We clean ground-mounted solar fields for their owners, and many of our sites have no water pipe.
We need a tracked solar panel cleaning robot that carries its own water and drives along the rows under radio control.

1. Volume and cost: 50 a year, at a build cost of €6,000 or less each. Tooling for the whole product may cost €5,000.
2. Cleaning: it wets, brushes and wipes a lane at least 850 mm wide, at 1,500 m² an hour or more while driving.
3. Endurance: 45 L of water, filled by hand on site, lasting at least 20 minutes. One charge gives 4 hours of work.
4. Ground: wet glass sloping up to 20 degrees in any heading, with steps of up to 10 mm between modules.
5. Keeping to the row: across a slope it must not drift down. Beside the row's upper edge there is free room 80 mm wide and 70 mm deep below the glass.
6. Load on the glass: at most 110 kg full, on a contact area of at least 0.08 m².
7. Stopping: by itself before either end of the row, and by a stop button on the machine. The operator stands up to 40 m away.
8. Safety rope: the attachment must hold a catch of 4.1 kN, pulling upward or rearward, with full water.
9. Transport: no more than 1,600 x 1,250 x 700 mm high over everything, to fit our vans. Two people carry it dry, so at most 60 kg. Crews will sometimes stand it full on flat ground, and it must survive that.
10. Climate: outdoors from 0 to 45 °C in full sun. The electrics are to IP65.
11. Service: one person changes the wearing parts on site with hand tools, and takes the empty water vessel off without any.

## Design

**What the brief asks in newtons**

1. I allow 51 kg for the dry robot, so it weighs 96 kg with 45 L. On 20 degrees the slope pulls with 96 x 9.81 x sin 20° = 322 N. I add 70 N of drag and 48 N to speed up at 0.5 m/s², which makes 440 N, or 220 N for each track. Three other cases shape the frame: the same 322 N sideways across a slope, the 4.1 kN rope catch, and standing full on flat ground.

**Water low, battery forward**

2. The water is almost half the mass. A 45 L jug stood upright is 535 mm tall. On a deck 175 mm above the glass it would pass 700 mm, so the jug lies down, and the robot is 576 mm high from its lowest point. The battery lies in the tub ahead of the control box. That brings the dry balance point close to the two carrying handles.

3. The jug stands on a mat between a front stop and a rear catch, whose lip enters the jug's finger recess. A strap would be one more thing to forget. To remove the jug, the user frees its hose, lifts the front 7 degrees and draws it forward.

**Tracks that spare glass and gearbox**

4. Each belt is 85 mm wide on 648 mm centres. Two give 2 x 85 x 648 = 0.110 m² of contact, under a soft Shore A30 cover. A toothed belt can't slip on its pulley, and a guide rib keeps it from running off sideways.

5. At a pitch radius of 79 mm, 220 N asks 17.4 N m. The 200 W gearmotor gives 22 N m rated and 44 N m peak. At 75 rpm the robot runs 62 x 8 mm x 75 = 37 m/min. A spring-applied brake comes on when power is cut. On 20 degrees it must hold 322 / 2 x 0.079 = 12.7 N m at each pulley; its torque has yet to be specified.

6. Mounting the pulley straight on the reducer is cheaper, but the belt can load it with 1,240 N, 56 mm from the flange. That is 69 N m, or 258 MPa of rotating bending in a keyed 14 mm shaft. So the pulley's hub runs in its own 6005 bearing, and a stub on the other side runs in a self-aligning 2201, which forgives tilt of the outer plate.

7. Acetal pulleys grow in the sun. A rigid tensioner would go slack when cold and overload when hot, so each jack screw pushes through a stack of 20 disc springs. They start at 710 N per belt, and a stop closes after 2 mm at 1,240 N. Peak drive asks 2 x 44 / 0.079 = 1,114 N.

**Holding on to the upper edge**

8. Steering against drift would need sensing and spend grip. Three free rollers hang over the row's upper edge instead, reaching 55 mm below the glass. Any one may take the full 322 N. Each hangs on a 25 x 15 mm rib, screwed to the 6 mm near side plate.

9. On flat ground these rollers touch first and carry about a third of the weight, 332 N. At 190 mm from the plate that is 63 N m. Milled brackets inside the belt lead it to two cross members, and so to the far track. The far outer plate has no outrigger and is 4 mm thick.

**Wet, brush, wipe**

10. The brush is 170 mm across and 980 mm long. A motor in line with it would stand at least 150 mm out from the end plate, where a chain and its guard take 54 mm. The motor lies behind the hood instead and drives by a guarded 1:1 chain at 240 rpm, with 6.4 N m rated and 16 N m peak. Slotted arms set the head from 20 mm below to 15 mm above the point where the bristles just touch.

11. Six 120 degree nozzles stand at 170 mm pitch. With the head 15 mm down, each fan travels 61 mm to the glass and is 2 x 61 x tan 60° = 211 mm wide, so the fans overlap. A silicone blade as long as the brush wipes behind the tracks.

**The rope's path**

12. The eye is screwed through the tub's rear lip to a 20 x 30 mm aluminium bar between the inner side plates, not to the thin deck. Pulled rearward, 2,050 N x 173 mm = 355 N m on 1,946 mm³ gives 182 MPa, under the 240 MPa at which 6061-T6 yields. Pulled upward, it has 2,100 mm³ and sees 169 MPa.

**Making 50 a year**

- Tub, plates, deck, cradle and arms: laser-cut 5052 sheet, most of it folded. Moulds or castings would use up the tooling money. Folds need bend reliefs and flanges that clear the punch.
- Near outer plate: laser-cut 6061-T6.
- Hood and end plates: 304 sheet with weld nuts, as they stay wet.
- Pulleys and rollers: turned acetal. The pulley's 62 grooves are milled, so their form must admit a cutter.
- Track brackets, sliders and the brush's bearing housings: milled 6061. Ribs and bars: sawn flat bar.
- Drive hubs, drive stubs and axles: turned 7075. Idler hubs and the drive's bearing housings: turned 6061.
- Bought: gearmotors, belts, brush, chain, bearings, jug, pump, strainer, nozzles, battery, motor drivers, sensors and enclosure.

**Leads and hoses**

- Water runs from jug to tap, strainer, pump and spray bar.
- Power runs from battery to main switch, 30 A fuse, contactor and three drivers. The stop button drops both the contactor and the drivers' enable.
- Head leads unplug at the front wall. Sockets are M12, M16 and M23, and the charger's is M20, so no plug fits the wrong one.

**Building it, and getting back in**

1. Press in the nuts, then build the inner plates with motors, the rollers, the idlers and the outer plates on the bench.
2. Screw the inner plates to the tub. Add rope bar, cross members, brackets, idlers and support rollers.
3. Fit sockets, switch, pump, control box, battery and leads, then the cross bars.
4. Add hubs, drive pulleys and stubs, slip on the belts, close the outer plates and set the springs.
5. Fit deck, rear sensor, strainer, brush head, scraper and jug.

In service, three screws free the near end plate, with its bearing and stub, and the brush slides out. The blade is clamped by screws and nuts. Six thumb screws free the deck with its cradle.

**Check against the brief**

1. Cost: not costed. Cut sheet, turned plastic and bought drives serve it. Before release, the build must be costed against €6,000 and the tooling against €5,000.
2. Lane: met, 967 mm, as the brush reaches 13 mm past the row's upper edge. Rate: met driving forward, 0.967 x 37.2 x 60 = 2,158 m²/h; missed running back, as the blade then goes ahead of the brush and can't wipe after it. With an idle run back at 15 m/min, both runs together make 620 m²/h. May the buyer's 1,500 m² count forward runs only? If not, the robot must also clean the next row on its way back, with a second spray bar, blades that lift and a rear sensor farther out: it takes 20 m/min, as 15 makes only 1,240 m²/h. Wiping: to be tested.
3. Water: met, 45 L at 1.5 L/min lasts 30 minutes. Some 4 L may stay behind on a steep slope, which leaves 27. Charge: 896 Wh at an assumed 210 W gives 4.3 hours; to be tested. Above 224 W it needs a larger battery.
4. Slope: motor torque met. Grip needs a friction of 440 / 885 = 0.5 on wet glass, the main risk; to be tested. If the cover gives less, its rubber or tread must change. Steps: the frame clears them, with 15 mm under it; climbing them wet is to be tested.
5. Edge room: width met, 62 mm. Depth met: 55 mm on level glass, and 65 mm at a 10 mm step up, where the front roller hangs beside the higher module. That makes 69 mm once the belts' 4 mm cover has worn away, which leaves only 1 mm for tolerances and sag, so the belts must be changed sooner. Guide rollers 8 mm longer would hang 73 mm deep at the step, 3 mm too far. Drift: to be tested.
6. Glass load: met, 96 kg on 0.110 m². Pressure peaks under the rollers; to be tested.
7. Stopping: the front sensor is 570 mm ahead of the drive axle, which asks only 0.34 m/s². The rear one is 132 mm behind the idler and would ask 1.5 m/s² at full speed, more than wet glass gives downhill. Running back must be slower: 26 m/min asks 0.7 m/s², and each 0.1 s of delay uses up 43 mm of the 132. The control board caps it at 15 m/min, which asks 0.24 m/s² before any delay; to be tested. Stop button: it cuts all three drives; that the robot then stands still on 20 degrees isn't shown until the brakes' torque is set. Radio range: to be tested.
8. Rope: the bar holds by calculation. The whole path, with a full jug, is to be tested.
9. Size: met, 1,425 x 1,093 x 576 mm. Dry mass: met, with a 45 kg budget and 51 kg allowed in the sizing; the first robot may come out near the upper figure. Flat ground: to be tested.
10. IP65: met by the chosen box, battery, motors, pump, switch and plugs. The pump lies in the open tub, where one with no stated rating would miss this. So it is one sold to IP65, perhaps at a higher price, and is to be tested there. Belt tension over temperature: to be tested. Heat: not shown for the battery and the boxed drivers at 45 °C in full sun; their temperatures must be worked out against their makers' limits, then measured.
11. Service: met by layout for brush, blade and jug. A belt needs its outer plate taken off, on one side with the outrigger; whether one person manages that on site is to be tested.

**Open points**

The model below doesn't have these yet:
- The track brakes' torque: it must be specified before the motors are ordered.
- Cleaning on the run back: release waits for the buyer's answer.

design.py (build123d, millimetres) builds the pieces and their assembly, and ends with product, the parts list, where each made piece names the folder of its shop programs. Its other words: bodies: what moves as one, the first standing still; joins: how the copies of a body hold; joints: a tree, each at 0 in the pose drawn; holds_by: the pair that keeps a setting, or hand, or load; stops: copies that meet at the end of a range; couples: gears, screws, belts and cables; rolls: how it runs on the floor; springs: their two ends; cables: drawn only; order: each copy with the way it comes from, and how far; show: about six seconds of the product at work; along: threaded on before the wire is fixed; carries: the load of its use; yearly: how many are made in a year; spec: the ratings, loads, sizes and flows of such a product; drives: what moves each axis; tools: tool points with their payload. Part 1 of 4:

FILE: design.py
"""Tracked solar panel cleaning robot that carries its own water.

x runs to the rear from the brush axis, y across (the outrigger is on the near side, -y), z up.
Heights are named from the module's glass, on which the tracks run. The guide rollers hang below it, beside the module's edge;
in the assembly their undersides are at z = 0, and the glass at GLASS_Z.
A size named _U is a distance from the middle plane, to either side.
"""
import math
from functools import cache

from build123d import *


NEAR, FAR = SIDES = (-1, 1)
PITCH = {3: 0.5, 4: 0.7, 5: 0.8, 6: 1.0, 8: 1.25, 10: 1.5}  # ISO 261 coarse
CLEAR = {3: 3.4, 4: 4.5, 5: 5.5, 6: 6.6, 8: 9.0, 10: 10.5}  # ISO 273
CLOSE_M8 = 8.4
CLINCH = {4: (5.4, 7.9, 2), 5: (6.4, 8.7, 2), 6: (8.7, 11, 4)}  # self-clinching nuts: hole, body, height
WELD_NUT = {5: (7, 9, 4), 6: (8, 10, 5)}  # DIN 929, for stainless sheet: hole, across flats, height
BEARING = {6000: (10, 26, 8, 15.1), 6001: (12, 28, 8, 17.1), 6002: (15, 32, 9, 20.4), 6005: (25, 47, 12, 32), 2201: (12, 32, 14, 16), 2202: (15, 35, 14, 19.5)}  # bore, outside, width, inner ring
LEAD_IN = 0.5
SLIP = 0.02  # a bearing's ring slides on its axle
TIGHT = 0.01  # an inner ring that turns is pressed on its k5 journal; its outer ring slides into an H7 seat
TIGHT_IN_ALU = 0.02  # N7, for an outer ring that turns: stays tight to 65 C in the pulley's shade; its bearing has C3 play
TIGHT_IN_PLASTIC = 0.1  # stays tight to 55 C; the clamped inner rings keep both bearings in
END_FLOAT = 0.15  # behind each outer ring of a pair, so that heat doesn't preload them
SHAFT_FLOAT = 0.4  # behind the outer ring in an H7 seat
PILOT_PLAY = 0.05

# Tracks: endless HTD 8M-1792 belts with a K13 guide rib and a Shore A30 cover
AXIS_Z = 85
DRIVE_X = 380
BELT_PITCH, PULLEY_TEETH, BELT_TEETH = 8, 62, 224
CENTRES = (BELT_TEETH - PULLEY_TEETH) * BELT_PITCH / 2
IDLER_X = DRIVE_X + CENTRES
TRACK_X = DRIVE_X + CENTRES / 2
TRACK_U, TRACK_W = 259, 85
# The acetal rim has the belt's pitch at 33 C. From 0 to 65 C it strays 0.8 at most over the 31 teeth in mesh, which have 1 of play.
PULLEY_D, DISH_D, DISH_R, WEB_T, WEB_BORE = 156.3, 140, 10, 10, 44
GAP_D, GAP_DEPTH, GAP_TIP_R = 6.2, 4, 0.7  # widened groove for the ISO 13050 H8M tooth
GAP_R = PULLEY_D / 2 - GAP_DEPTH + GAP_D / 2
TOOTH_D, TOOTH_H, TOOTH_ROOT_R = 5.2, 3.4, 0.75  # ISO 13050 H8M belt tooth
COVER_T = 4
RIB_W, RIB_H, GROOVE_W, GROOVE_DEPTH = 13, 6, 14, 7
HUB_D, HUB_T, HUB_BOLT_R, HUB_BOLTS, STUB_T = 74, 8, 30, 6, 5
HUB_PILOT_L, HUB_RECESS_D, HUB_FLOAT = WEB_T / 2 - 0.5, 20, 0.3  # the washer on the shaft's end lies in the recess
IDLER_HUB_L, IDLER_HUB_BORE, SUPPORT_BORE = 54, 27, 24
IDLER_AXLE, ROLLER_AXLE = (18, 8), (15, 6)  # bar, thread in each end
IDLER_SPACER, ROLLER_SPACER, GUIDE_SLEEVE = (15.5, 20), (12.2, 16), (10.2, 14)  # bore, outside
SUPPORT_D, SUPPORT_W, SUPPORT_PITCH = 60, 58, 150
SUPPORT_DISH_D, SUPPORT_SPAN = 50, 34  # the bearings lie at the dishes' floors
SUPPORT_XS = [TRACK_X + k * SUPPORT_PITCH for k in (-1, 0, 1)]
SUPPORT_Z = AXIS_Z - PULLEY_D / 2 + TOOTH_H + SUPPORT_D / 2
BLOCK_T, ANCHOR_L, ANCHOR_H, ANCHOR_PITCH = 16, 24, 38, 24
ANCHOR_X = IDLER_X - 58
SLIDER_FRONT, SLIDER_BACK, SLIDER_H = 10, 24, 26
TENSION_SLACK, TENSION_TAKE_UP = 22, 6  # the rib passes over both rims with pi x RIB_H = 19 of slack
TONGUE_BACK, TONGUE_H, TONGUE_R, SLIDER_PLAY = 14, 14, 5, 0.2  # the idler slides in both plates
JACK_L, JACK_BORE, TENSION_NUT_W, TENSION_NUT_T = 70, 6.4, 15.5, 6
# Each jack screw's nut stands on a stack of disc springs. Set at 20 C to STACK_TRAVEL from its anchor, a pair loads the belt with 710 N;
# that is 565 N at 0 C and 960 N at 55 C. Peak drive asks 1120 N, and the nuts meet their anchors at 1240 N, long before a tooth can jump.
DISC_BORE, DISC_D, DISC_T, DISC_FREE, DISCS = 6.2, 12.5, 0.7, 1, 20  # DIN 2093 A 12.5, in series
STACK_L, STACK_TRAVEL, STACK_BORE = 17.6, 2, 12.7  # as fitted
STACK_FLOOR = ANCHOR_L / 2 + STACK_TRAVEL - STACK_L

# Gearmotors: 60 mm frame, 50 pilot, four M5 on a 70 circle, 14 shaft with a DIN 6885 5 x 5 key
MOTOR_W, PILOT_D, PILOT_L, MOTOR_BOLT_R = 60, 50, 5, 35
SHAFT_D, SHAFT_L, KEY_W, KEY_PROUD, KEYWAY_DEPTH = 14, 35, 5, 2, 2.3
SHAFT_THREAD = 12.5  # DIN 332 M5 centre hole
TRACK_MOTOR_L, BRUSH_MOTOR_L = 184, 150
MOTOR_BOLTS = [(a * MOTOR_BOLT_R / math.sqrt(2), b * MOTOR_BOLT_R / math.sqrt(2)) for a in SIDES for b in SIDES]
HOUSING_D, HOUSING_T, SPIGOT_D, SPIGOT_L, PILOT_ROOM = 84, 6, 56, 2.5, 0.5
BOSS_D, BOSS_L, BOSS_ROOM, BOSS_FLOAT = 38, 29, 1, 1.5
BOSS_SEAT = BEARING[2201][2] + 2 * BOSS_FLOAT

# Frame
FRONT_X, REAR_X, FLOOR_Z, FRAME_Z = 235, 1070, 24, 173
INNER_U, INNER_T, OUTER_U = 203, 3, 312  # inside faces
OUTER_T, FAR_T = 6, 4  # the near outer plate carries the outrigger
CLEARANCE = 15  # over the glass; a higher step meets the belts before the frame
BAY_U = INNER_U + INNER_T
AXLE_L = OUTER_U - BAY_U
SKIN_U = OUTER_U + OUTER_T
OUTER_X, OUTER_Z = (356, 1092), (CLEARANCE, 104)
OUTER_HOLE_L, OUTER_HOLE_H, OUTER_HOLE_Z = 72, 40, 62
NOSE_FLANGE_END, NOSE_FLANGE_W, NOSE_FLANGE_Z = 560, 22, 119  # stiffens the far plate from its boss to behind the first bracket
BAR_XS, BAR_W, BAR_H = [395 + 267 * k for k in range(3)], 12, 15  # the box's lid and the battery lift out between them
BAR_Z = FRAME_Z - BAR_H / 2
BAR_THREAD = 13
WINDOW_Z, POST_XS, POST_W = (82, 154), (595, 792), 22
# Three brackets inside each belt join its outer plate to the frame. The first stands right behind the drive pulley;
# the others are bolted to cross members, which take the outrigger's moment, 70 N m at most, to the far track at 35 MPa.
TIE_XS, TIE_T, TIE_FLOOR, TIE_CORNER_R = (470, 662, 918), 15, 2, 3.5
ROOT_Z, ROOT_H, ROOT_T, ROOT_PITCH = 51, 54, 10, 30  # the bracket's inner edge
LUG_ZS, LUG_L, LUG_H, LUG_THREAD = (CLEARANCE + 7.5, 96), 21, 12, 14  # its two tapped lugs at the outer plate
MEMBER_XS, MEMBER_H, MEMBER_T, MEMBER_RIM = TIE_XS[1:], 45, 12, 3.5
MEMBER_WAY, MEMBER_WAY_D = (-160, ROOT_Z), 10  # for the charge lead
TUB_T, TUB_SIDE, TUB_LIP, REAR_LIP = 1.5, 30, 22, 27
TUB_Z = FLOOR_Z + TUB_T
TUB_SCREWS = [(x, SUPPORT_Z) for x in (300, 950, 1005)]
FLOOR_WINDOWS = [((275, 395), (-35, 145)), ((455, 585), (-110, 110)), ((715, 885), (-135, 135)), ((920, 1040), (-150, 150))]
TETHER_X, TETHER_W, TETHER_H = REAR_X - 15, 20, 30
TETHER_Z = FRAME_Z - TUB_T - TETHER_H / 2
TETHER_PITCH, TETHER_END_PITCH, TETHER_THREAD = 60, 16, 16
PAD_L, PAD_W, PAD_T = 80, 20, 4
DECK_T, DECK_U = 1.5, 212
DECK_Z = FRAME_Z + DECK_T
HANDLE_X, HANDLE_Z, HANDLE_PITCH, HANDLE_OUT, HANDLE_D = 484, 79, 132, 76, 28

# Jug and its cradle. The deck lifts off with the cradle on it, after six thumb screws.
RAIL_T, RAIL_U, RAIL_FOOT, RAIL_Z, RAIL_END, RAIL_SCREW_U = 2, 192, 30, 236, 1020, 175
LIP_SCREWS = [(FRONT_X + 13, s * RAIL_SCREW_U) for s in SIDES]
DECK_SCREWS = LIP_SCREWS + [(x, s * RAIL_SCREW_U) for x in (BAR_XS[0], TETHER_X) for s in SIDES]
RAIL_SCREW_XS, BRACKET_SCREW_X = (320, 620, 985), 1033
BRACKET_PIN, BRACKET_END = (1011, 222), 1064
BUFFER, BUFFER_D, BUFFER_L = (672, 209), 30, 40
MAT_T, MAT_U, MAT_TONGUE_U, MAT_TONGUE_L = 6, 124, 92, 12
JUG_X, JUG_L, JUG_W, JUG_H, JUG_R, JUG_WALL = 385, 535, 300, 308, 22, 1.5
JUG_Z = DECK_Z + MAT_T
JUG_STEP, JUG_STEP_H = 10, 142
JUG_DROP, JUG_DROP_X = 14, (258, 298)  # the top steps down toward the cap
PICKUP_X, PICKUP_D, PICKUP_H, BARB_D, BARB_L, PICKUP_HOSE_D = JUG_L / 2, 26, 12, 10, 12, 12
CAP_X, CAP_D, CAP_H, NECK_D, NECK_H = 403, 132, 30, 116, 29  # along the jug
TAP_Z, TAP_BALL, TAP_L = 74, 88, 140  # above the jug's bottom; ahead of its front
# In a rope catch the full jug meets its stop with 1970 N, and its rear end lifts at the catch with 430 N.
STOP_X, CATCH_X = JUG_X - 1, JUG_X + JUG_L + 1
STOP_T, STOP_U, STOP_H, STOP_GAP_H = 5, 160, 52, 12
STOP_FOOT, STOP_TAPER, STOP_SCREW_XS, STOP_SCREW_U = 180, (16, 90), (24, 130, 170), 150  # long feet spare the thin deck
GRIP_Z, GRIP_W, GRIP_H, GRIP_DEPTH = 55, 120, 40, 22  # the finger recess in the jug's rear end
CATCH_T, CATCH_U, CATCH_W, CATCH_LIP, CATCH_FOOT = 2, RAIL_U - 3 * RAIL_T, 100, 18, 20
CATCH_Z = DECK_Z + RAIL_T
CATCH_H = JUG_Z + GRIP_Z + 3 - CATCH_Z
JUG_TILT = 7  # the jug goes in rear end first, and its front is let down behind the stop

# Outrigger: on a 20 degree row with a full jug, one roller may take all 322 N; on flat ground the three carry 332 N.
# Each hangs on the end of a rib, which leads that into the side plate.
WING_X, WING_L, WING_U, WING_Z, WING_T, WING_NOSE = 686, 730, 462, (CLEARANCE, 34), 2, 10
WING_HOLE_D, WING_HOLE_PITCH, WING_HOLES = 56, 100, 7
GUIDE_U, GUIDE_PITCH, GUIDE_D, GUIDE_H, GUIDE_RECESS, GUIDE_BORE = 508, 333, 62, 54, 5, 22
GUIDE_XS = [WING_X + k * GUIDE_PITCH for k in (-1, 0, 1)]
STRIP_T, STRIP_L, STRIP_TOP, GUIDE_SPACER_L = 4, 712, 36, 16
WING_RIB_W, WING_RIB_H, WING_RIB_US = 25, 15, (SKIN_U + WING_T, GUIDE_U + 15)
RIB_Z, RIB_TOP = CLEARANCE + WING_RIB_H / 2, CLEARANCE + WING_RIB_H
RIB_PITCH, RIB_THREAD, RIB_PLAY = 13, 16, 0.3
WING_SCREWS = [(x + s * RIB_PITCH / 2, RIB_Z) for x in GUIDE_XS for s in SIDES]
GUIDE_TOP = WING_Z[0] - GUIDE_SPACER_L
GLASS_Z = GUIDE_H - GUIDE_TOP
LUG_WAY_D = 8  # a driver reaches the brackets' lower screws through the outer flange, behind the rail
STRIP_BOLTS = [(WING_X + s * GUIDE_PITCH / 2 + k * 10, RIB_Z) for s in SIDES for k in SIDES]
STEM_L, STEM_THREAD, STEM_HEAD = 94, 20, 4

# Brush head
BRUSH_D, BRUSH_U, CORE_D, CORE_BORE, BRUSH_ROWS = 170, 490, 50, 25, 20
HOOD_X, HOOD_Z, HOOD_KNEE, HOOD_TOP, HOOD_T = 106, 45, 122, 179, 1.2
HOOD_FLAT = HOOD_X - (HOOD_TOP - HOOD_KNEE)
HEAD_U, END_T = 500, 2.5
HOOD_U = HEAD_U - END_T
HOOD_SCREW_IN, RIVET_U, RIVET_D, RIVET_HOLE = 12, 480, 4, 4.2
CLEAT_T, CLEAT_W, CLEAT_EDGE = 1.5, 22, 8
HOOD_SCREWS = [(HOOD_SCREW_IN - HOOD_X, AXIS_Z), (0, HOOD_TOP - HOOD_SCREW_IN), (HOOD_X - HOOD_SCREW_IN, AXIS_Z)]
END_X, VENT_R, VENT_D = 224, 58, 23
FLANGE_W, FLANGE_T, FLANGE_PITCH, FLANGE_BOSS_D, FLANGE_H, FLANGE_LIP_D = 60, 9, 44, 42, 17, 30
FLANGE_SEAT = BEARING[2202][2] + SHAFT_FLOAT
FLANGE_BOLTS = [(a * FLANGE_PITCH / 2, b * FLANGE_PITCH / 2) for a in SIDES for b in SIDES]
PLUG_L, PLUG_HOLLOW, COLLAR_D, BRUSH_PLAY = 40, (18, 22), 29, 0.5  # stub shafts that plug into the brush core
PIN_D, PIN_L, PIN_IN, PIN_SLOT = 6, 40, 8, (6.2, 14)  # their pins lie in open slots in its ends
CHAIN_PITCH, ROLLER_D, SPROCKET_TEETH, CHAIN_LINKS, CHAIN_W = 9.525, 6.35, 19, 54, 13.5  # ISO 606 06B
CHAIN_U = 524  # the connecting link, 3.3 wider, passes the flange screws' heads by 2
SPROCKET_R = CHAIN_PITCH / 2 / math.sin(math.pi / SPROCKET_TEETH)
BRUSH_MOTOR_X = (CHAIN_LINKS - SPROCKET_TEETH) / 2 * CHAIN_PITCH
SPROCKET_T, SPROCKET_L, STUB_KEY_U, STUB_KEY_L = 5.3, 22, CHAIN_U + 9, 16
MOUNT_T = 5
MOUNT_U = HOOD_U - MOUNT_T
MOUNT_HOLES = [(BRUSH_MOTOR_X + a * 43.5, AXIS_Z + b * 26) for a in SIDES for b in SIDES]
STAY_T, STAY_H, STAY_FLANGE, STAY_SCREWS = 1.5, 72, 23, MOUNT_HOLES[2:]
GUARD_T, GUARD_X, GUARD_H, PILLAR_L = 1.5, (-40, END_X), 78, 50
GUARD_SCREWS = [HOOD_SCREWS[2], *MOUNT_HOLES[2:]]
ARM_T, ARM_Z, ARM_END, ARM_FLANGE = 3, (46, 164), 292, 36
ARM_U = BAY_U + ARM_T
ARM_SCREWS = [(272, z) for z in (72, 125)]
ARM_BOLTS = [(ARM_U - 22, z) for z in (64, 104)]
ARM_TAB, ARM_TAB_BOLT = (30, 64), 55  # up the hood's rear facet from its knee
ARM_WAY = (BRUSH_MOTOR_X, AXIS_Z)
HEAD_RANGE = (-20, 15)
SPRAY_Z, SPRAY_U, SPRAY_D, SPRAY_WALL = 98, 438, 14, 1.5
NOZZLE_YS = [170 * (k - 2.5) for k in range(6)]
SPRAY_TILT, NOZZLE_L = 30, 11  # thrown forward, each 120 degree fan is 210 wide with the head at -15, and 190 at -20
NECK_IN, SPRAY_NECK_D, SPRAY_BOSS_L, SPRAY_BORE = 4, 8, 20, 5
G18_D, G18_PITCH, G18_DRILL, G18_DEPTH = 9.728, 0.907, 8.8, 9  # ISO 228 G1/8
CLIP_U, CLIP_RISE, CLIP_T = 325, 15, 0.6
CLIP_SPACER_D, CLIP_SPACER_L = 10, 4.5  # the same spacers lie in the blade's holes
SPRAY_X = -HOOD_X - CLIP_SPACER_L - CLIP_T - SPRAY_D / 2
SENSOR_X, SENSOR_D, SENSOR_BRACKET_T = -190, 18, 5  # M18 x 1
HOSE_GUIDE_D = 13
BUTTON_X, BUTTON_BOX, BUTTON_BASE_H, BUTTON_LID_H, BUTTON_TRAVEL = 8, 80, 37, 29, 5
BUTTON_Z = HOOD_TOP + SENSOR_BRACKET_T
BUTTON_SCREWS = [(a * 24, b * 24) for a in SIDES for b in SIDES]

# Scraper
BLADE_X, BLADE_U, BLADE_T, BLADE_H = 1197, 490, 5, 68
CARRIER_T, CARRIER_Z, CARRIER_LIP = 2, (46, 75), 19
CLAMP_T, CLAMP_FLANGE = 2, 16
CLAMP_X = BLADE_X + CLIP_SPACER_L  # the angle seats on the spacers, and squeezes the blade by a tenth
BLADE_SCREW_Z, BLADE_PITCH = 58, 221
BLADE_SCREW_YS = [BLADE_PITCH * k for k in range(-2, 3)]
BLADE_STUD_YS = [y + BLADE_PITCH / 2 for y in BLADE_SCREW_YS[:-1]]  # flush with the carrier's front
TRAIL_T, TRAIL_U, TRAIL_H, TRAIL_SCREW_US = 3, 198, 26, (155, 175)

# Rear edge sensor: it looks down between the tub and the blade
REAR_SENSOR_X, REAR_SENSOR_Z, REAR_BRACKET_T, REAR_BRACKET_W = 1160, 80, 3, 44
REAR_BRACKET_SCREWS = [(s * 13, BLADE_SCREW_Z) for s in SIDES]
REAR_GLAND = (0, 122)

# Water: strainer on the front wall, pump on the floor
STRAINER_X, STRAINER_Z, STRAINER_D, STRAINER_YS = 204, 160, 40, (-100, 152)
STRAINER_CLIP_YS = (-45, 105)
PUMP, PUMP_PORT_YS, PUMP_AXIS_H = (303, -85), (-100, -70), 30
PUMP_FEET = [(a * 26, -55 + b * 14) for a in SIDES for b in SIDES]
GROMMET_HOLE = 16

# Electrics. The battery lies forward, so that the dry robot balances at its handles
BATTERY_X, BATTERY, STRAP_U, STRAP_W, STRAP_T, STRAP_FOOT = 520, (170, 300, 110), 80, 30, 1.5, 22
STRAP_SCREW_X = BATTERY[0] / 2 + 15
BOX_X, BOX, BOX_WALL, BOX_BASE_H, GASKET_GAP = 796, (230, 300, 100), 3, 78, 1.6
BOX_POSTS = [(a * (BOX[0] / 2 - 10), b * (BOX[1] / 2 - 10)) for a in SIDES for b in SIDES]
BOX_FEET = [(a * 90, b * (BOX[1] / 2 + 10)) for a in SIDES for b in SIDES]
BOX_BOSSES = [(a * 100, b * 75) for a in SIDES for b in SIDES]
BOX_BOSS_H, PANEL_T = 10, 2
PANEL_Z = TUB_Z + BOX_BOSS_H + PANEL_T
GLANDS = {"pump": (-1, -120), "aerial": (-1, -80), "near motor": (-1, -40), "sensor": (-1, 0), "far motor": (-1, 40), "stop": (-1, 80), "brush motor": (-1, 120), "rear sensor": (1, -100), "minus": (1, -36), "plus": (1, 110)}
DRIVERS, DRIVER = [(-30, y) for y in (-36, 40, 110)], (96, 56, 20)  # from the box's middle
BUS, CONTACTOR, FUSE = [(62, y) for _, y in DRIVERS]
PANEL_SCREWS = [(x + a * 43, y) for x, y in DRIVERS for a in SIDES] + [(x, y + b * 26) for x, y in (BUS, CONTACTOR, FUSE) for b in SIDES]
BOARD_AT, BOARD, BOARD_T, BOARD_R, STANDOFF_L = (0, -107), (170, 76), 1.6, 2, 8
BOARD_HOLES = [(a * (BOARD[0] / 2 - 5), b * (BOARD[1] / 2 - 5)) for a in (-1, 0, 1) for b in SIDES]
BOARD_PLUGS = {"pump": (-66, -30), "near brake": (-48, -30), "far brake": (-30, -30), "coil": (-12, -30), "stop": (-13, 30), "sensor": (-32, 30), "rear sensor": (-50, 30), "bus": (14, 30), "link": (68, -30), "supply": (66, 30), "aerial": (-70, 14)}
# Each circuit has a socket of its own size, so that no plug fits another's: thread, the lock nut's pitch and flats
SOCKETS = {"sensor": (12, 1, 17), "stop": (16, 1.5, 20), "charge": (20, 1.5, 24), "brush motor": (23, 1, 27)}
SOCKET_Z, SOCKET_YS, SOCKET_FLAT = 48, {"sensor": 0, "stop": 70, "brush motor": 135}, 0.8
CHARGE_FUSE, CHARGE_FUSE_L, CHARGE_FUSE_H = (BOX_X - 20, -182), 70, 14
CHARGE_FUSE_FEET = [(s * 20, 19) for s in SIDES]
SWITCH, CHARGE = (110, 112), (-110, 112)
SWITCH_PITCH = 56
AERIAL, AERIAL_PAD = (275, -12), 50


# ---------------------------------------------------------------- sketches

def side(y):
    """Sketch plane with x and z; its normal is -y."""
    return Plane.XZ.offset(-y)


def across(x):
    """Sketch plane with y and z; its normal is +x."""
    return Plane.YZ.offset(x)


def level(z):
    return Plane.XY.offset(z)


def outline(plane, corners):
    """A polygon; a third number rounds that corner."""
    with BuildSketch(plane) as s:
        Polygon(*[c[:2] for c in corners], align=None)
        for u, v, *radius in corners:
            if radius and radius[0]:
                fillet(s.vertices().sort_by_distance((u, v, 0))[0], radius[0])
    return s.sketch


def panel(plane, us, vs, radius=0):
    """A rectangle between two pairs of limits."""
    return outline(plane, [(us[0], vs[0], radius), (us[1], vs[0], radius), (us[1], vs[1], radius), (us[0], vs[1], radius)])


def about(middle, size):
    return middle - size / 2, middle + size / 2


def bent(plane, points, t):
    """Section of a folded sheet, with inside radii of one thickness, or 1.25 in plate. The metal lies left of the line through the points."""
    r = t if t <= 3 else 1.25 * t
    ways = [(Vector(b) - Vector(a)).normalized() for a, b in zip(points, points[1:])]
    line, back = [], []
    for p, a, b in zip(points, ways[:1] + ways, ways + ways[-1:]):
        turn = a.cross(b).Z
        q = Vector(p) + Vector(-a.Y - b.Y, a.X + b.X) * (t / (1 + a.dot(b)))
        radii = (0, 0) if abs(turn) < 1e-9 else (r + t, r) if turn > 0 else (r, r + t)
        line.append((*p, radii[0]))
        back.append((q.X, q.Y, radii[1]))
    return outline(plane, line + back[::-1])


def circles(plane, spots, d):
    with BuildSketch(plane) as s:
        with Locations(*spots):
            Circle(d / 2)
    return s.sketch


def slots(plane, spots, travel, width, angle=0):
    with BuildSketch(plane) as s:
        with Locations(*spots):
            SlotCenterToCenter(travel, width, rotation=angle)
    return s.sketch


def d_hole(plane, spot, d):
    """Takes a socket, and keeps it from turning."""
    with BuildSketch(plane) as s:
        with Locations(spot):
            Circle(d / 2 + 0.15)
            with Locations((0, d - SOCKET_FLAT + 0.15)):
                Rectangle(d, d, mode=Mode.SUBTRACT)
    return s.sketch


def hexagon(plane, flats):
    with BuildSketch(plane) as s:
        RegularPolygon(flats / 2, 6, major_radius=False)
    return s.sketch


def ring_of(radius, count, start=0):
    return [(radius * math.cos(a), radius * math.sin(a)) for a in (math.radians(start + 360 * k / count) for k in range(count))]


def half_section(corners):
    """Half section of a round piece about z, from (diameter, z) corners. A third number chamfers that corner; a negative one rounds it."""
    with BuildSketch(Plane.XZ) as s:
        Polygon(*[(d / 2, z) for d, z, *_ in corners], align=None)
        for d, z, *edge in corners:
            if edge:
                corner = s.vertices().sort_by_distance((d / 2, z, 0))[0]
                chamfer(corner, edge[0]) if edge[0] > 0 else fillet(corner, -edge[0])
    return s.sketch


def drilled_depth(thread, depth):
    """A blind tapped hole is drilled three pitches past its thread."""
    return depth + 3 * PITCH[thread]


def blind_thread(thread, depth, face, way):
    """Corners of a tapped hole in the end face at z = face, from its mouth to the drill's point."""
    core, floor = thread - PITCH[thread], drilled_depth(thread, depth)
    return [(thread, face), (thread, face + way * depth), (core, face + way * depth), (core, face + way * floor), (0, face + way * (floor + 0.3 * core))]


def pierce(sketch, reach=6):
    """Cuts a sketch through the wall that it lies on."""
    extrude(sketch, amount=reach, both=True, mode=Mode.SUBTRACT)


def mirrored(part):
    with BuildPart() as p:
        mirror(part, about=Plane.XZ)
    return p.part


# ---------------------------------------------------------------- frame

def idler_slot(plane):
    xs = IDLER_X - TENSION_SLACK - SLIDER_FRONT, IDLER_X + TENSION_TAKE_UP + TONGUE_BACK
    return panel(plane, xs, about(AXIS_Z, TONGUE_H + 2 * SLIDER_PLAY), TONGUE_R)


ANCHOR_SCREWS = [(ANCHOR_X, AXIS_Z + s * ANCHOR_PITCH / 2) for s in SIDES]
SUPPORTS = [(x, SUPPORT_Z) for x in SUPPORT_XS]
ROOT_SCREWS = [(x, z) for x in TIE_XS for z in about(ROOT_Z, ROOT_PITCH)]
LOWER_LUGS, UPPER_LUGS = ([(x, z) for x in TIE_XS] for z in LUG_ZS)
HANDLE_SCREWS = [(HANDLE_X + s * HANDLE_PITCH / 2, HANDLE_Z) for s in SIDES]
TETHER_BOLTS = [(TETHER_X, TETHER_Z + s * TETHER_END_PITCH / 2) for s in SIDES]


def make_inner_plate():
    face = side(0)
    with BuildPart() as p:
        extrude(panel(face, (FRONT_X, REAR_X), (FLOOR_Z, FRAME_Z), 3), amount=INNER_T / 2, both=True)
        starts, ends = [DRIVE_X + 60] + [x + POST_W / 2 for x in POST_XS], [x - POST_W / 2 for x in POST_XS] + [ANCHOR_X - 16]
        for window in zip(starts, ends):
            pierce(panel(face, window, WINDOW_Z, 20))
        pierce(circles(face, [(DRIVE_X, AXIS_Z)], SPIGOT_D + 0.3))
        pierce(circles(face, [(DRIVE_X + a, AXIS_Z + b) for a, b in MOTOR_BOLTS] + ANCHOR_SCREWS + TUB_SCREWS + [(x, BAR_Z) for x in BAR_XS], CLEAR[5]))
        pierce(circles(face, SUPPORTS + ROOT_SCREWS + TETHER_BOLTS, CLEAR[6]))
        pierce(circles(face, ARM_SCREWS, CLINCH[6][0]))
        pierce(idler_slot(face))
    return p.part


def track_plate(t, nose, rib_screws=()):
    """Closes a track's outer side; nose: its front corners, from the top down."""
    face, x1, (z0, z1) = side(0), OUTER_X[1], OUTER_Z
    with BuildPart() as p:
        extrude(outline(face, [(x1, z0, 40), (x1, z1, 5), *nose]), amount=t / 2, both=True)
        pierce(slots(face, [(TRACK_X + k * SUPPORT_PITCH, OUTER_HOLE_Z) for k in (-1.5, -0.5, 0.5, 1.5)], OUTER_HOLE_L - OUTER_HOLE_H, OUTER_HOLE_H))
        pierce(circles(face, [(DRIVE_X, AXIS_Z)], CLOSE_M8))
        pierce(circles(face, HANDLE_SCREWS, CLEAR[8]))
        pierce(circles(face, [*SUPPORTS, *LOWER_LUGS, *UPPER_LUGS, *rib_screws], CLEAR[6]))
        pierce(circles(face, ANCHOR_SCREWS, CLEAR[5]))
        pierce(idler_slot(face))
    return p.part


def make_outer_plate():
    toe = GUIDE_XS[0] - WING_RIB_W / 2 - 4  # the front edge slopes out to the first rib
    return track_plate(OUTER_T, [(OUTER_X[0], OUTER_Z[1], 18), (OUTER_X[0], 70, 20), (toe, WING_Z[1], 10), (toe, CLEARANCE, 5)], WING_SCREWS)


def make_far_plate():
    x0, z1, skin = OUTER_X[0], OUTER_Z[1], -FAR_T / 2
    with BuildPart() as p:
        add(track_plate(FAR_T, [(x0, z1), (x0, CLEARANCE, 18)]))
        extrude(bent(across(x0), [(skin + NOSE_FLANGE_W, NOSE_FLANGE_Z), (skin, NOSE_FLANGE_Z), (skin, z1)], FAR_T), amount=NOSE_FLANGE_END - x0)
    return p.part


LUG_YS = [z - ROOT_Z for z in LUG_ZS]


def bracket_pocket():
    """Open toward the outer plate, so that a driver reaches the root's screws."""
    r, root, lug, beyond = TIE_CORNER_R, ROOT_H / 2 - 3, AXLE_L - LUG_L, AXLE_L + 15
    low, high = LUG_YS[0] + LUG_H / 2, LUG_YS[1] - LUG_H / 2
    return outline(level(0), [(ROOT_T, -root, r), (lug, low, 20), (beyond, low, r), (beyond, high, r), (57, high, 20), (ROOT_T, root, r)])


def make_track_bracket():
    """x runs out from the inner plate, and y up from the middle of the root."""
    lug, low, high = AXLE_L - LUG_L, LUG_YS[0] - LUG_H / 2, LUG_YS[1] + LUG_H / 2
    with BuildPart() as p:
        extrude(outline(level(0), [(0, -ROOT_H / 2, 1), (lug, low, 20), (AXLE_L, low, 1), (AXLE_L, high, 1), (lug, high, 20), (0, ROOT_H / 2, 1)]), amount=TIE_T)
        extrude(bracket_pocket(), amount=TIE_T - TIE_FLOOR, mode=Mode.SUBTRACT)
        pierce(circles(across(0), [(y, TIE_T / 2) for y in about(0, ROOT_PITCH)], CLEAR[6]), ROOT_T + 1)
        add([across(0) * tapped_end(6, LUG_THREAD, AXLE_L, -1, (y, TIE_T / 2)) for y in LUG_YS], mode=Mode.SUBTRACT)
    return p.part


MEMBER_ENDS = [(y, MEMBER_T / 2) for y in about(0, ROOT_PITCH)]


def member_pocket():
    return panel(level(0), about(0, 2 * (INNER_U - LUG_L)), about(0, MEMBER_H - 2 * MEMBER_RIM), 8)


def make_cross_member():
    """Channel between the inner plates, with solid ends; x runs across the robot, and y up."""
    with BuildPart() as p:
        extrude(panel(level(0), (-INNER_U, INNER_U), about(0, MEMBER_H)), amount=MEMBER_T)
        extrude(member_pocket(), amount=MEMBER_T - TIE_FLOOR, mode=Mode.SUBTRACT)
        add([across(0) * tapped_end(6, LUG_THREAD, s * INNER_U, -s, spot) for s in SIDES for spot in MEMBER_ENDS], mode=Mode.SUBTRACT)
        pierce(circles(level(MEMBER_T), [(MEMBER_WAY[0], 0)], MEMBER_WAY_D))
    return p.part


FLOOR_NUTS = {
    "pump": [(PUMP[0] + a, PUMP[1] + b) for a, b in PUMP_FEET],
    "box": [(BOX_X + a, b) for a, b in BOX_FEET],
    "strap": [(BATTERY_X + a * STRAP_SCREW_X, s * STRAP_U) for s in SIDES for a in SIDES],
    "fuse": [(CHARGE_FUSE[0] + a, CHARGE_FUSE[1] + b) for a, b in CHARGE_FUSE_FEET],
}
FRONT_NUTS = [(y, STRAINER_Z) for y in STRAINER_CLIP_YS]
TRAIL_SCREWS = [(s * u, BLADE_SCREW_Z) for s in SIDES for u in TRAIL_SCREW_US]
SWITCH_SCREWS = [(SWITCH[0] + s * SWITCH_PITCH / 2, SWITCH[1]) for s in SIDES]
REAR_NUTS = TRAIL_SCREWS + SWITCH_SCREWS + REAR_BRACKET_SCREWS
TETHER_SCREWS = [(TETHER_X, s * TETHER_PITCH / 2) for s in SIDES]
PORT_Z = TUB_Z + PUMP_AXIS_H


def make_tub():
    """Floor with both end walls, their lips for the deck, and low sides. A tongue of the front lip carries the aerial."""
    t, low_side = TUB_T, (FRONT_X + 50, REAR_X - 50)  # the sides clear the punch when the walls are bent
    (near, far), tip = about(AERIAL[1], AERIAL_PAD), AERIAL[0] + AERIAL_PAD / 2
    with BuildPart() as p:
        extrude(bent(side(0), [(FRONT_X + TUB_LIP, FRAME_Z), (FRONT_X, FRAME_Z), (FRONT_X, FLOOR_Z), (REAR_X, FLOOR_Z), (REAR_X, FRAME_Z), (REAR_X - REAR_LIP, FRAME_Z)], t), amount=INNER_U - 0.5, both=True)
        extrude(outline(level(FRAME_Z), [(FRONT_X + TUB_LIP, near), (tip, near, 15), (tip, far, 15), (FRONT_X + TUB_LIP, far)]), amount=-t)
        for u in SIDES:  # bend reliefs
            pierce(panel(level(FLOOR_Z), (low_side[0] - 2, low_side[1] + 2), (u * (INNER_U - 3 * t), u * INNER_U)))
        extrude(bent(across(low_side[0]), [(-INNER_U, FLOOR_Z + TUB_SIDE), (-INNER_U, FLOOR_Z), (INNER_U, FLOOR_Z), (INNER_U, FLOOR_Z + TUB_SIDE)], t), amount=low_side[1] - low_side[0])
        for u in SIDES:
            pierce(circles(side(u * INNER_U), TUB_SCREWS, CLINCH[5][0]), 2)
            pierce(circles(side(u * INNER_U), SUPPORTS + ROOT_SCREWS[:1], CLEAR[6]), 2)
            for x in MEMBER_XS:
                pierce(panel(side(u * INNER_U), about(x, MEMBER_T + 2), (FLOOR_Z, FRAME_Z)), 3 * t)
        pierce(circles(level(FLOOR_Z), sum(FLOOR_NUTS.values(), []), CLINCH[5][0]))
        pierce(circles(level(FLOOR_Z), [(x, s * 170) for x in (330, 650, 1000) for s in SIDES], 12))  # drains
        for window in FLOOR_WINDOWS:
            pierce(panel(level(FLOOR_Z), *window, 20))
        pierce(circles(level(FRAME_Z), LIP_SCREWS, CLINCH[5][0]), 2)
        pierce(circles(level(FRAME_Z), DECK_SCREWS[-2:], CLEAR[5]), 2)
        pierce(circles(level(FRAME_Z), TETHER_SCREWS, CLEAR[6]), 2)
        pierce(circles(level(FRAME_Z), [AERIAL], 12.5), 2)
        pierce(circles(across(FRONT_X), FRONT_NUTS, CLINCH[5][0]), 2)
        pierce(circles(across(FRONT_X), [(y, PORT_Z) for y in PUMP_PORT_YS], GROMMET_HOLE), 2)
        for name, y in SOCKET_YS.items():
            pierce(d_hole(across(FRONT_X), (y, SOCKET_Z), SOCKETS[name][0]), 2)
        pierce(circles(across(REAR_X), REAR_NUTS, CLINCH[5][0]), 2)
        pierce(circles(across(REAR_X), [SWITCH], 41), 2)
        pierce(circles(across(REAR_X), [REAR_GLAND], 16.2), 2)
        pierce(d_hole(across(REAR_X), CHARGE, SOCKETS["charge"][0]), 2)
    return p.part


BAR_HOLES = [s * RAIL_SCREW_U for s in SIDES]


def tapped_end(thread, depth, face, way, spot=(0, 0)):
    """What a blind tapped hole takes from a bar's end face at z = face."""
    with BuildPart() as bore:
        revolve(half_section([(0, face), *blind_thread(thread, depth, face, way)]), Axis.Z)
    return Pos(*spot) * bore.part


def make_cross_bar():
    """Ties the side plates and carries the deck; its axis is z, its top +x."""
    with BuildPart() as p:
        Box(BAR_H, BAR_W, 2 * INNER_U)
        for s in SIDES:
            add(tapped_end(5, BAR_THREAD, s * INNER_U, -s), mode=Mode.SUBTRACT)
        pierce(circles(across(0), [(0, z) for z in BAR_HOLES], 5), BAR_H)
    return p.part


TETHER_ENDS = [(s * TETHER_END_PITCH / 2, 0) for s in SIDES]


def make_tether_bar():
    """Leads the rope's pull into both side plates; its axis is z, its top +x."""
    with BuildPart() as p:
        Box(TETHER_H, TETHER_W, 2 * INNER_U)
        add([tapped_end(6, TETHER_THREAD, s * INNER_U, -s, spot) for s in SIDES for spot in TETHER_ENDS], mode=Mode.SUBTRACT)
        pierce(circles(across(0), [(0, z) for z in BAR_HOLES], 5), TETHER_H)
        pierce(circles(across(0), [(0, z) for _, z in TETHER_SCREWS], 6), TETHER_H)
    return p.part


STOP_SCREWS = [(STOP_X + x, s * STOP_SCREW_U) for x in STOP_SCREW_XS for s in SIDES]
CATCH_SCREWS = [(CATCH_X - CATCH_FOOT / 2, s * RAIL_SCREW_U) for s in SIDES]
RAIL_SCREWS = [(x, s * RAIL_SCREW_U) for s in SIDES for x in (*RAIL_SCREW_XS, BRACKET_SCREW_X)]


def make_deck():
    """The chassis' cover. Aerial and rope eye stay on the frame, and look through it."""
    face = level(FRAME_Z)
    with BuildPart() as p:
        extrude(panel(face, (FRONT_X - 2, REAR_X + 2), (-DECK_U, DECK_U), 4), amount=DECK_T)
        pierce(circles(face, DECK_SCREWS, CLEAR[5]))
        pierce(circles(face, STOP_SCREWS + CATCH_SCREWS + RAIL_SCREWS, CLINCH[5][0]))
        pierce(circles(face, [AERIAL], AERIAL_PAD))
        pierce(panel(face, (TETHER_X - PAD_W / 2 - 2, REAR_X + 10), about(0, PAD_L + 4), 5))
    return p.part


def make_far_rail():
    with BuildPart() as p:
        extrude(bent(across(FRONT_X), [(RAIL_U - RAIL_FOOT, DECK_Z), (RAIL_U, DECK_Z), (RAIL_U, RAIL_Z)], RAIL_T), amount=RAIL_END - FRONT_X)
        pierce(outline(side(RAIL_U), [(FRONT_X, RAIL_Z - 28), (FRONT_X + 32, RAIL_Z), (FRONT_X, RAIL_Z)]))
        fillet(p.edges().filter_by(Axis.Y).group_by(Axis.Z)[-1], 4)
        pierce(circles(side(RAIL_U), [BUFFER], CLEAR[8]))
        pierce(circles(side(RAIL_U), [BRACKET_PIN], CLEAR[5]))
        pierce(circles(level(DECK_Z), [(x, RAIL_SCREW_U) for x in (*RAIL_SCREW_XS, LIP_SCREWS[0][0], BAR_XS[0], CATCH_SCREWS[0][0])], CLEAR[5]))
    return p.part


def make_near_rail():
    return mirrored(make_far_rail())


def make_far_bracket():
    """Gusset that braces the rail's rear end."""
    u, x0, x1 = RAIL_U - RAIL_T, BRACKET_PIN[0] - 10, RAIL_END + 3
    with BuildPart() as p:
        extrude(bent(across(x0), [(u - 28, DECK_Z), (u, DECK_Z), (u, RAIL_Z)], RAIL_T), amount=BRACKET_END - x0)
        shape = [(x1, DECK_Z - 1), (BRACKET_END, DECK_Z - 1), (BRACKET_END, DECK_Z + 12), (x1, RAIL_Z - 2), (x0, RAIL_Z - 2, 3), (x0, RAIL_Z - 26, 3), (x1, RAIL_Z - 26, 3)]
        extrude(outline(side(u), shape), amount=40, both=True, mode=Mode.INTERSECT)
        pierce(circles(side(u), [BRACKET_PIN], CLINCH[5][0]))
        pierce(circles(level(DECK_Z), [RAIL_SCREWS[-1], DECK_SCREWS[-1]], CLEAR[5]))
    return p.part


def make_near_bracket():
    return mirrored(make_far_bracket())


def make_jug_stop():
    """Front wall of the cradle: it bridges the mat, and has a notch under the tap. x = 0 is the face toward the jug."""
    heel = MAT_TONGUE_U + 4
    half = [(STOP_TAPER[0], heel), (STOP_TAPER[1], MAT_U + 8), (STOP_FOOT, 2 * STOP_SCREW_U - STOP_U)]
    with BuildPart() as p:
        extrude(bent(side(0), [(-STOP_T, STOP_H), (-STOP_T, 0), (STOP_FOOT, 0)], STOP_T), amount=STOP_U, both=True)
        fillet(p.edges().filter_by(Axis.X).group_by(Axis.Z)[-1], 5)
        pierce(panel(across(0), (-heel, heel), (-1, STOP_GAP_H)), STOP_FOOT)
        pierce(outline(level(0), half + [(x, -y) for x, y in reversed(half)]))
        fillet(p.edges().filter_by(Axis.Z).group_by(Axis.X)[-1], 5)
        pierce(outline(across(0), [(-46, STOP_H + 1), (-40, 22, 8), (40, 22, 8), (46, STOP_H + 1)]))
        pierce(circles(level(0), [(x - STOP_X, y) for x, y in STOP_SCREWS], CLEAR[5]))
    return p.part


def make_jug_catch():
    """Rear wall of the cradle, on the rails' feet; its lip reaches into the jug's finger recess, and holds that end down. x = 0 is the face toward the jug."""
    half = [(CATCH_U, -1, 0), (CATCH_U, 20, 5), (CATCH_W / 2, CATCH_H - 12, 5), (CATCH_W / 2, CATCH_H + CATCH_T + 1, 0)]
    with BuildPart() as p:
        extrude(bent(side(0), [(-CATCH_LIP, CATCH_H), (0, CATCH_H), (0, CATCH_T), (-CATCH_FOOT, CATCH_T)], CATCH_T), amount=CATCH_U, both=True)
        extrude(outline(across(0), half + [(-y, z, r) for y, z, r in reversed(half)]), amount=CATCH_FOOT, both=True, mode=Mode.INTERSECT)
        fillet([e for e in p.edges().filter_by(Axis.Z) if e.center().X < 1 - CATCH_LIP], 5)
        pierce(circles(level(0), [(x - CATCH_X, y) for x, y in CATCH_SCREWS], CLEAR[5]))
    return p.part


def make_mat():
    """x = 0 lies under the jug's front; the tongue passes between the stop's feet."""
    half = [(JUG_L - JUG_R, MAT_U), (STOP_TAPER[1], MAT_U), (STOP_TAPER[0], MAT_TONGUE_U), (-MAT_TONGUE_L, MAT_TONGUE_U)]
    with BuildPart() as p:
        extrude(outline(level(0), [(x, y, 5) for x, y in half] + [(x, -y, 5) for x, y in reversed(half)]), amount=MAT_T)
    return p.part


# ---------------------------------------------------------------- tracks; round pieces have their axis along z, pointing outward

def toothed_rim():
    with BuildSketch() as s:
        Circle(PULLEY_D / 2)
        with PolarLocations(GAP_R, PULLEY_TEETH):
            Circle(GAP_D / 2, mode=Mode.SUBTRACT)
        fillet([v for v in s.vertices() if math.hypot(v.X, v.Y) > GAP_R], GAP_TIP_R)
    return s.sketch


def make_pulley():
    w, e = TRACK_W / 2, LEAD_IN
    half = [(WEB_BORE, WEB_T / 2, e), (DISH_D, WEB_T / 2, -DISH_R), (DISH_D, w, 1), (PULLEY_D, w, e), (PULLEY_D, GROOVE_W / 2), (PULLEY_D - 2 * GROOVE_DEPTH, GROOVE_W / 2)]
    with BuildPart() as p:
        revolve(half_section(half + [(d, -z, *edge) for d, z, *edge in reversed(half)]), Axis.Z)
        extrude(toothed_rim(), amount=TRACK_W, both=True, mode=Mode.INTERSECT)
        pierce(circles(level(0), ring_of(HUB_BOLT_R, HUB_BOLTS), CLEAR[5]), w)
    return p.part


def band(inside, outside):
    with BuildSketch() as s:
        SlotCenterToCenter(CENTRES, outside)
        SlotCenterToCenter(CENTRES, inside, mode=Mode.SUBTRACT)
    return s.sketch


def belt_tooth():
    """On the belt's land, where that crosses the x axis."""
    land = PULLEY_D / 2 + 0.05
    with BuildSketch() as s:
        with Locations((PULLEY_D / 2 - TOOTH_H + TOOTH_D / 2, 0)):
            Circle(TOOTH_D / 2)
        with Locations((land + 1, 0)):
            Rectangle(2, BELT_PITCH - 1)
        fillet([v for v in s.vertices() if abs(v.X - land) < 0.01 and abs(v.Y) < TOOTH_D / 2], TOOTH_ROOT_R)
    return s.sketch


def make_belt():
    """The corded polyurethane belt with its teeth and guide rib."""
    tooth, step = belt_tooth(), 360 / PULLEY_TEETH
    teeth = [Location((s * (k * BELT_PITCH - CENTRES / 2), 0), 90 * s) for s in SIDES for k in range(int(CENTRES / BELT_PITCH))]
    teeth += [Location((s * CENTRES / 2, 0), 90 * s - k * step) for s in SIDES for k in range(PULLEY_TEETH // 2)]
    with BuildSketch() as section:
        add(band(PULLEY_D, 2 * (AXIS_Z - COVER_T)))
        with Locations(*teeth):
            add(tooth)
    with BuildPart() as p:
        extrude(section.sketch, amount=TRACK_W / 2, both=True)
        extrude(band(PULLEY_D - 2 * RIB_H, PULLEY_D + 4), amount=RIB_W / 2, both=True)
    return p.part


def make_belt_cover():
    """The soft rubber that is vulcanised to the belt's back."""
    with BuildPart() as p:
        extrude(band(2 * (AXIS_Z - COVER_T), 2 * AXIS_Z), amount=TRACK_W / 2, both=True)
    return p.part


HUB_BEARING_U, SHAFT_END_U, STUB_BEARING_U = INNER_U + PILOT_L, INNER_U + SHAFT_L, OUTER_U - BOSS_L + BOSS_FLOAT
HUB_FACE_U, STUB_FACE_U = about(TRACK_U, WEB_T)


def make_drive_housing():
    """Its spigot reaches through the side plate, and centres on the reducer's pilot, which stops the 6005 bearing. z = 0 lies on the plate."""
    _, seat, width, _ = BEARING[6005]
    pilot_end, e = HUB_BEARING_U - BAY_U, LEAD_IN
    floor, top = pilot_end + PILOT_ROOM, pilot_end + width + 1
    with BuildPart() as p:
        revolve(half_section([(PILOT_D, -SPIGOT_L, e), (SPIGOT_D, -SPIGOT_L, e), (SPIGOT_D, 0), (HOUSING_D, 0, e), (HOUSING_D, HOUSING_T, e), (58, HOUSING_T), (58, top, 1), (seat, top, e), (seat, floor), (PILOT_D, floor)]), Axis.Z)
        pierce(circles(level(0), MOTOR_BOLTS, CLEAR[5]), HOUSING_T + 1)
    return p.part


def make_drive_hub():
    """Keyed on the reducer's shaft, and shut in between its 6005 bearing and the washer on the shaft's end. z = 0 is the face against the pulley's web."""
    bore, _, width, ring = BEARING[6005]
    shoulder, e = HUB_BEARING_U + width - HUB_FACE_U, LEAD_IN
    end, pilot, floor = shoulder - width + 0.5, WEB_BORE - PILOT_PLAY, SHAFT_END_U - HUB_FLOAT - HUB_FACE_U
    with BuildPart() as p:
        revolve(half_section([(SHAFT_D, end, e), (bore + TIGHT, end, e), (bore + TIGHT, shoulder), (ring - 1, shoulder), (ring - 1, -HUB_T, -2), (HUB_D, -HUB_T, e), (HUB_D, 0, e), (pilot, 0),
                              (pilot, HUB_PILOT_L, e), (HUB_RECESS_D, HUB_PILOT_L, e), (HUB_RECESS_D, floor), (SHAFT_D, floor)]), Axis.Z)
        pierce(panel(level(0), (0, SHAFT_D / 2 + KEYWAY_DEPTH), about(0, KEY_W)), -end)  # DIN 6885
        pierce(circles(level(0), ring_of(HUB_BOLT_R, HUB_BOLTS), 5), HUB_T + 1)
    return p.part

def make_drive_stub():
    """Carries the drive pulley's outer side. z = 0 is the face against the web."""
    bore, _, width, ring = BEARING[2201]
    shoulder, pilot, e = STUB_BEARING_U - STUB_FACE_U, WEB_BORE - PILOT_PLAY, LEAD_IN
    with BuildPart() as p:
        revolve(half_section([(0, -HUB_PILOT_L), (pilot, -HUB_PILOT_L, e), (pilot, 0), (HUB_D, 0, e), (HUB_D, STUB_T, e), (ring - 0.6, STUB_T, -2), (ring - 0.6, shoulder), (bore + TIGHT, shoulder), (bore + TIGHT, shoulder + width, e), (0, shoulder + width)]), Axis.Z)
        pierce(circles(level(0), ring_of(HUB_BOLT_R, HUB_BOLTS), CLEAR[5]), STUB_T + 1)
    return p.part


def make_bearing_boss():
    """The stub's self-aligning 2201 bearing floats in it, and so takes neither tilt nor thrust from the plate. It slides off the bearing when the plate comes off."""
    seat, e = BEARING[2201][1], LEAD_IN
    with BuildPart() as p:
        revolve(half_section([(seat, 0, e), (BOSS_D, 0, 1), (BOSS_D, BOSS_L, e), (8, BOSS_L), (8, BOSS_SEAT + BOSS_ROOM), (seat - 5, BOSS_SEAT + BOSS_ROOM), (seat - 5, BOSS_SEAT), (seat, BOSS_SEAT)]), Axis.Z)
    return p.part


def make_idler_hub():
    """Two 6002 bearings; z = 0 is the middle of the track."""
    _, seat, width, _ = BEARING[6002]
    seat, width = seat - TIGHT_IN_ALU, width + END_FLOAT
    end, face, barrel, e = IDLER_HUB_L / 2, -WEB_T / 2, WEB_BORE - PILOT_PLAY, LEAD_IN
    with BuildPart() as p:
        revolve(half_section([(seat, -end, e), (40, -end, e), (40, face - HUB_T), (HUB_D, face - HUB_T, e), (HUB_D, face, e), (barrel, face), (barrel, -face, e), (40, -face), (40, end, e), (seat, end, e), (seat, end - width), (IDLER_HUB_BORE, end - width), (IDLER_HUB_BORE, width - end), (seat, width - end)]), Axis.Z)
        pierce(circles(level(face), ring_of(HUB_BOLT_R, HUB_BOLTS), 5), HUB_T + 1)
    return p.part


AXLE_THREAD = {6: 16, 8: 18}
IDLER_AXLE_L = AXLE_L - 2 * SLIDER_PLAY


def axle(bearing, length, span, waist, thread):
    """The screws in its ends clamp each inner ring between a shoulder and a spacer."""
    bore, _, width, _ = BEARING[bearing]
    end, shoulder = length / 2, span / 2 - width
    half = [(waist, shoulder, 0.3), (bore - SLIP, shoulder), (bore - SLIP, end, LEAD_IN), *blind_thread(thread, AXLE_THREAD[thread], end, -1)]
    with BuildPart() as p:
        revolve(half_section(half + [(d, -z, *edge) for d, z, *edge in reversed(half)]), Axis.Z)
    return p.part


def make_idler_axle():
    return axle(6002, IDLER_AXLE_L, IDLER_HUB_L, *IDLER_AXLE)


def make_roller_axle():
    return axle(6001, AXLE_L, SUPPORT_SPAN, *ROLLER_AXLE)


def sleeve(bore, d, length):
    with BuildPart() as p:
        revolve(half_section([(bore, 0, 0.3), (d, 0, 0.3), (d, length, 0.3), (bore, length, 0.3)]), Axis.Z)
    return p.part


def make_idler_spacer():
    return sleeve(*IDLER_SPACER, (IDLER_AXLE_L - IDLER_HUB_L) / 2)


def make_roller_spacer():
    return sleeve(*ROLLER_SPACER, (AXLE_L - SUPPORT_SPAN) / 2)


SUPPORT_GROOVE = RIB_H - TOOTH_H  # the belt's rib runs on the groove's floor


def make_support_roller():
    _, seat, width, _ = BEARING[6001]
    end, floor, seat, width = SUPPORT_W / 2, SUPPORT_SPAN / 2, seat - TIGHT_IN_PLASTIC, width + END_FLOAT
    half = [(SUPPORT_BORE, floor - width), (seat, floor - width), (seat, floor, LEAD_IN), (SUPPORT_DISH_D, floor, -3), (SUPPORT_DISH_D, end, LEAD_IN),
            (SUPPORT_D, end, 1.5), (SUPPORT_D, GROOVE_W / 2), (SUPPORT_D - 2 * SUPPORT_GROOVE, GROOVE_W / 2)]
    with BuildPart() as p:
        revolve(half_section(half + [(d, -z, *edge) for d, z, *edge in reversed(half)]), Axis.Z)
    return p.part


def make_tension_anchor():
    """Seats the spring stack, and guides the jack screw. z = 0 lies on the side plate."""
    with BuildPart() as p:
        extrude(panel(level(0), about(0, ANCHOR_L), about(0, ANCHOR_H), 3), amount=BLOCK_T)
        pierce(circles(level(0), [(0, s * ANCHOR_PITCH / 2) for s in SIDES], 5), BLOCK_T)
        pierce(circles(across(0), [(0, BLOCK_T / 2)], JACK_BORE), ANCHOR_L)
        extrude(circles(across(STACK_FLOOR), [(0, BLOCK_T / 2)], STACK_BORE), amount=ANCHOR_L, mode=Mode.SUBTRACT)
    return p.part


def make_tension_nut():
    """Square, so that the side plate keeps it from turning with the jack screw."""
    with BuildPart() as p:
        extrude(panel(level(0), about(0, TENSION_NUT_W), about(0, TENSION_NUT_W), 1), amount=TENSION_NUT_T)
        pierce(circles(level(0), [(0, 0)], 6), TENSION_NUT_T)
    return p.part


def slider(t):
    """Its tongue runs in the slot of a plate t thick, and is screwed to the idler axle's end, at z = 0. The jack screw bears on its front."""
    tongue, top = t + 2 * SLIDER_PLAY, t + SLIDER_PLAY + BLOCK_T
    with BuildPart() as p:
        extrude(panel(level(0), (-SLIDER_FRONT, TONGUE_BACK), about(0, TONGUE_H), TONGUE_R), amount=tongue)
        extrude(panel(level(tongue), (-SLIDER_FRONT, SLIDER_BACK), about(0, SLIDER_H), 3), amount=top - tongue)
        pierce(circles(level(0), [(0, 0)], CLOSE_M8), top)
    return p.part


def make_tension_slider():
    return slider(INNER_T)


def make_near_slider():
    return slider(OUTER_T)


def make_far_slider():
    return slider(FAR_T)


# ---------------------------------------------------------------- outrigger

RIB_NOTCHES = [about(x, WING_RIB_W + RIB_PLAY) for x in GUIDE_XS]


def make_outrigger():
    """The ribs clamp its inner flange to the side plate, and pass through notches in the outer one."""
    (z0, z1), middle = WING_Z, -(SKIN_U + WING_U) / 2
    with BuildPart() as p:
        extrude(bent(across(WING_X), [(-SKIN_U, z0), (-SKIN_U, z1), (-WING_U, z1), (-WING_U, z0)], WING_T), amount=WING_L / 2, both=True)
        for x, s in zip(about(WING_X, WING_L), SIDES):
            pierce(outline(side(middle), [(x, z0), (x - s * WING_NOSE, z0), (x, z0 + WING_NOSE)]), WING_U - SKIN_U)
        for notch in RIB_NOTCHES:
            pierce(panel(side(-WING_U), notch, (z0 - 1, z1 + 1)), 3 * WING_T)
        pierce(circles(level(z1), [(WING_X + WING_HOLE_PITCH * (k - (WING_HOLES - 1) / 2), middle) for k in range(WING_HOLES)], WING_HOLE_D))
        pierce(circles(side(-SKIN_U), WING_SCREWS + LOWER_LUGS, CLEAR[6]), 2 * WING_T)
        pierce(circles(side(-WING_U), LOWER_LUGS, LUG_WAY_D), 2 * WING_T)
        pierce(circles(side(-WING_U), STRIP_BOLTS, CLINCH[5][0]), 2 * WING_T)
    return p.part


RIB_L, RIB_STEM = WING_RIB_US[1] - WING_RIB_US[0], GUIDE_U - WING_RIB_US[0]
RIB_ENDS = [(0, s * RIB_PITCH / 2) for s in SIDES]


def make_outrigger_rib():
    """Flat bar that carries a guide roller; it runs along z from its root, and its top is +x."""
    with BuildPart() as p:
        extrude(panel(level(0), about(0, WING_RIB_H), about(0, WING_RIB_W)), amount=RIB_L)
        add([tapped_end(6, RIB_THREAD, 0, 1, spot) for spot in RIB_ENDS], mode=Mode.SUBTRACT)
        pierce(circles(across(0), [(0, RIB_STEM)], CLEAR[10]), WING_RIB_H)
    return p.part


def make_roller_rail():
    """Strip on the outrigger's edge. It sits on the ribs, and holds them fore and aft."""
    face, (x0, x1) = side(-WING_U), about(WING_X, STRIP_L)
    with BuildPart() as p:
        extrude(outline(face, [(x0, CLEARANCE, 6), (x1, CLEARANCE, 6), (x1, STRIP_TOP, 3), (x0, STRIP_TOP, 3)]), amount=STRIP_T)
        for notch in RIB_NOTCHES:
            pierce(panel(face, notch, (CLEARANCE - 1, RIB_TOP)))
        pierce(circles(face, STRIP_BOLTS, CLEAR[5]))
    return p.part


def make_guide_roller():
    """Two 6000 bearings; z = 0 is its top."""
    _, seat, width, _ = BEARING[6000]
    seat, width = seat - TIGHT_IN_PLASTIC, width + END_FLOAT
    low = GUIDE_RECESS + width - GUIDE_H
    with BuildPart() as p:
        revolve(half_section([(seat, 0, LEAD_IN), (GUIDE_D, 0, -3), (GUIDE_D, -GUIDE_H, -3), (seat, -GUIDE_H, LEAD_IN), (seat, low), (GUIDE_BORE, low), (GUIDE_BORE, -width), (seat, -width)]), Axis.Z)
    return p.part


STEM_SOCKET = (5, 5)  # across flats, depth


def make_guide_stem():
    """M10; z = 0 is the shoulder under the lower bearing."""
    d, (flats, depth) = BEARING[6000][0] - SLIP, STEM_SOCKET
    floor = depth + 2 - STEM_HEAD
    with BuildPart() as p:
        revolve(half_section([(flats, -STEM_HEAD), (14, -STEM_HEAD, LEAD_IN), (14, 0), (d, 0), (d, STEM_L, 1), (0, STEM_L), (0, floor + 0.3 * flats), (flats, floor)]), Axis.Z)
        extrude(hexagon(level(-STEM_HEAD), flats), amount=depth, mode=Mode.SUBTRACT)
    return p.part


def make_guide_sleeve():
    return sleeve(*GUIDE_SLEEVE, GUIDE_H - GUIDE_RECESS - 2 * BEARING[6000][2])
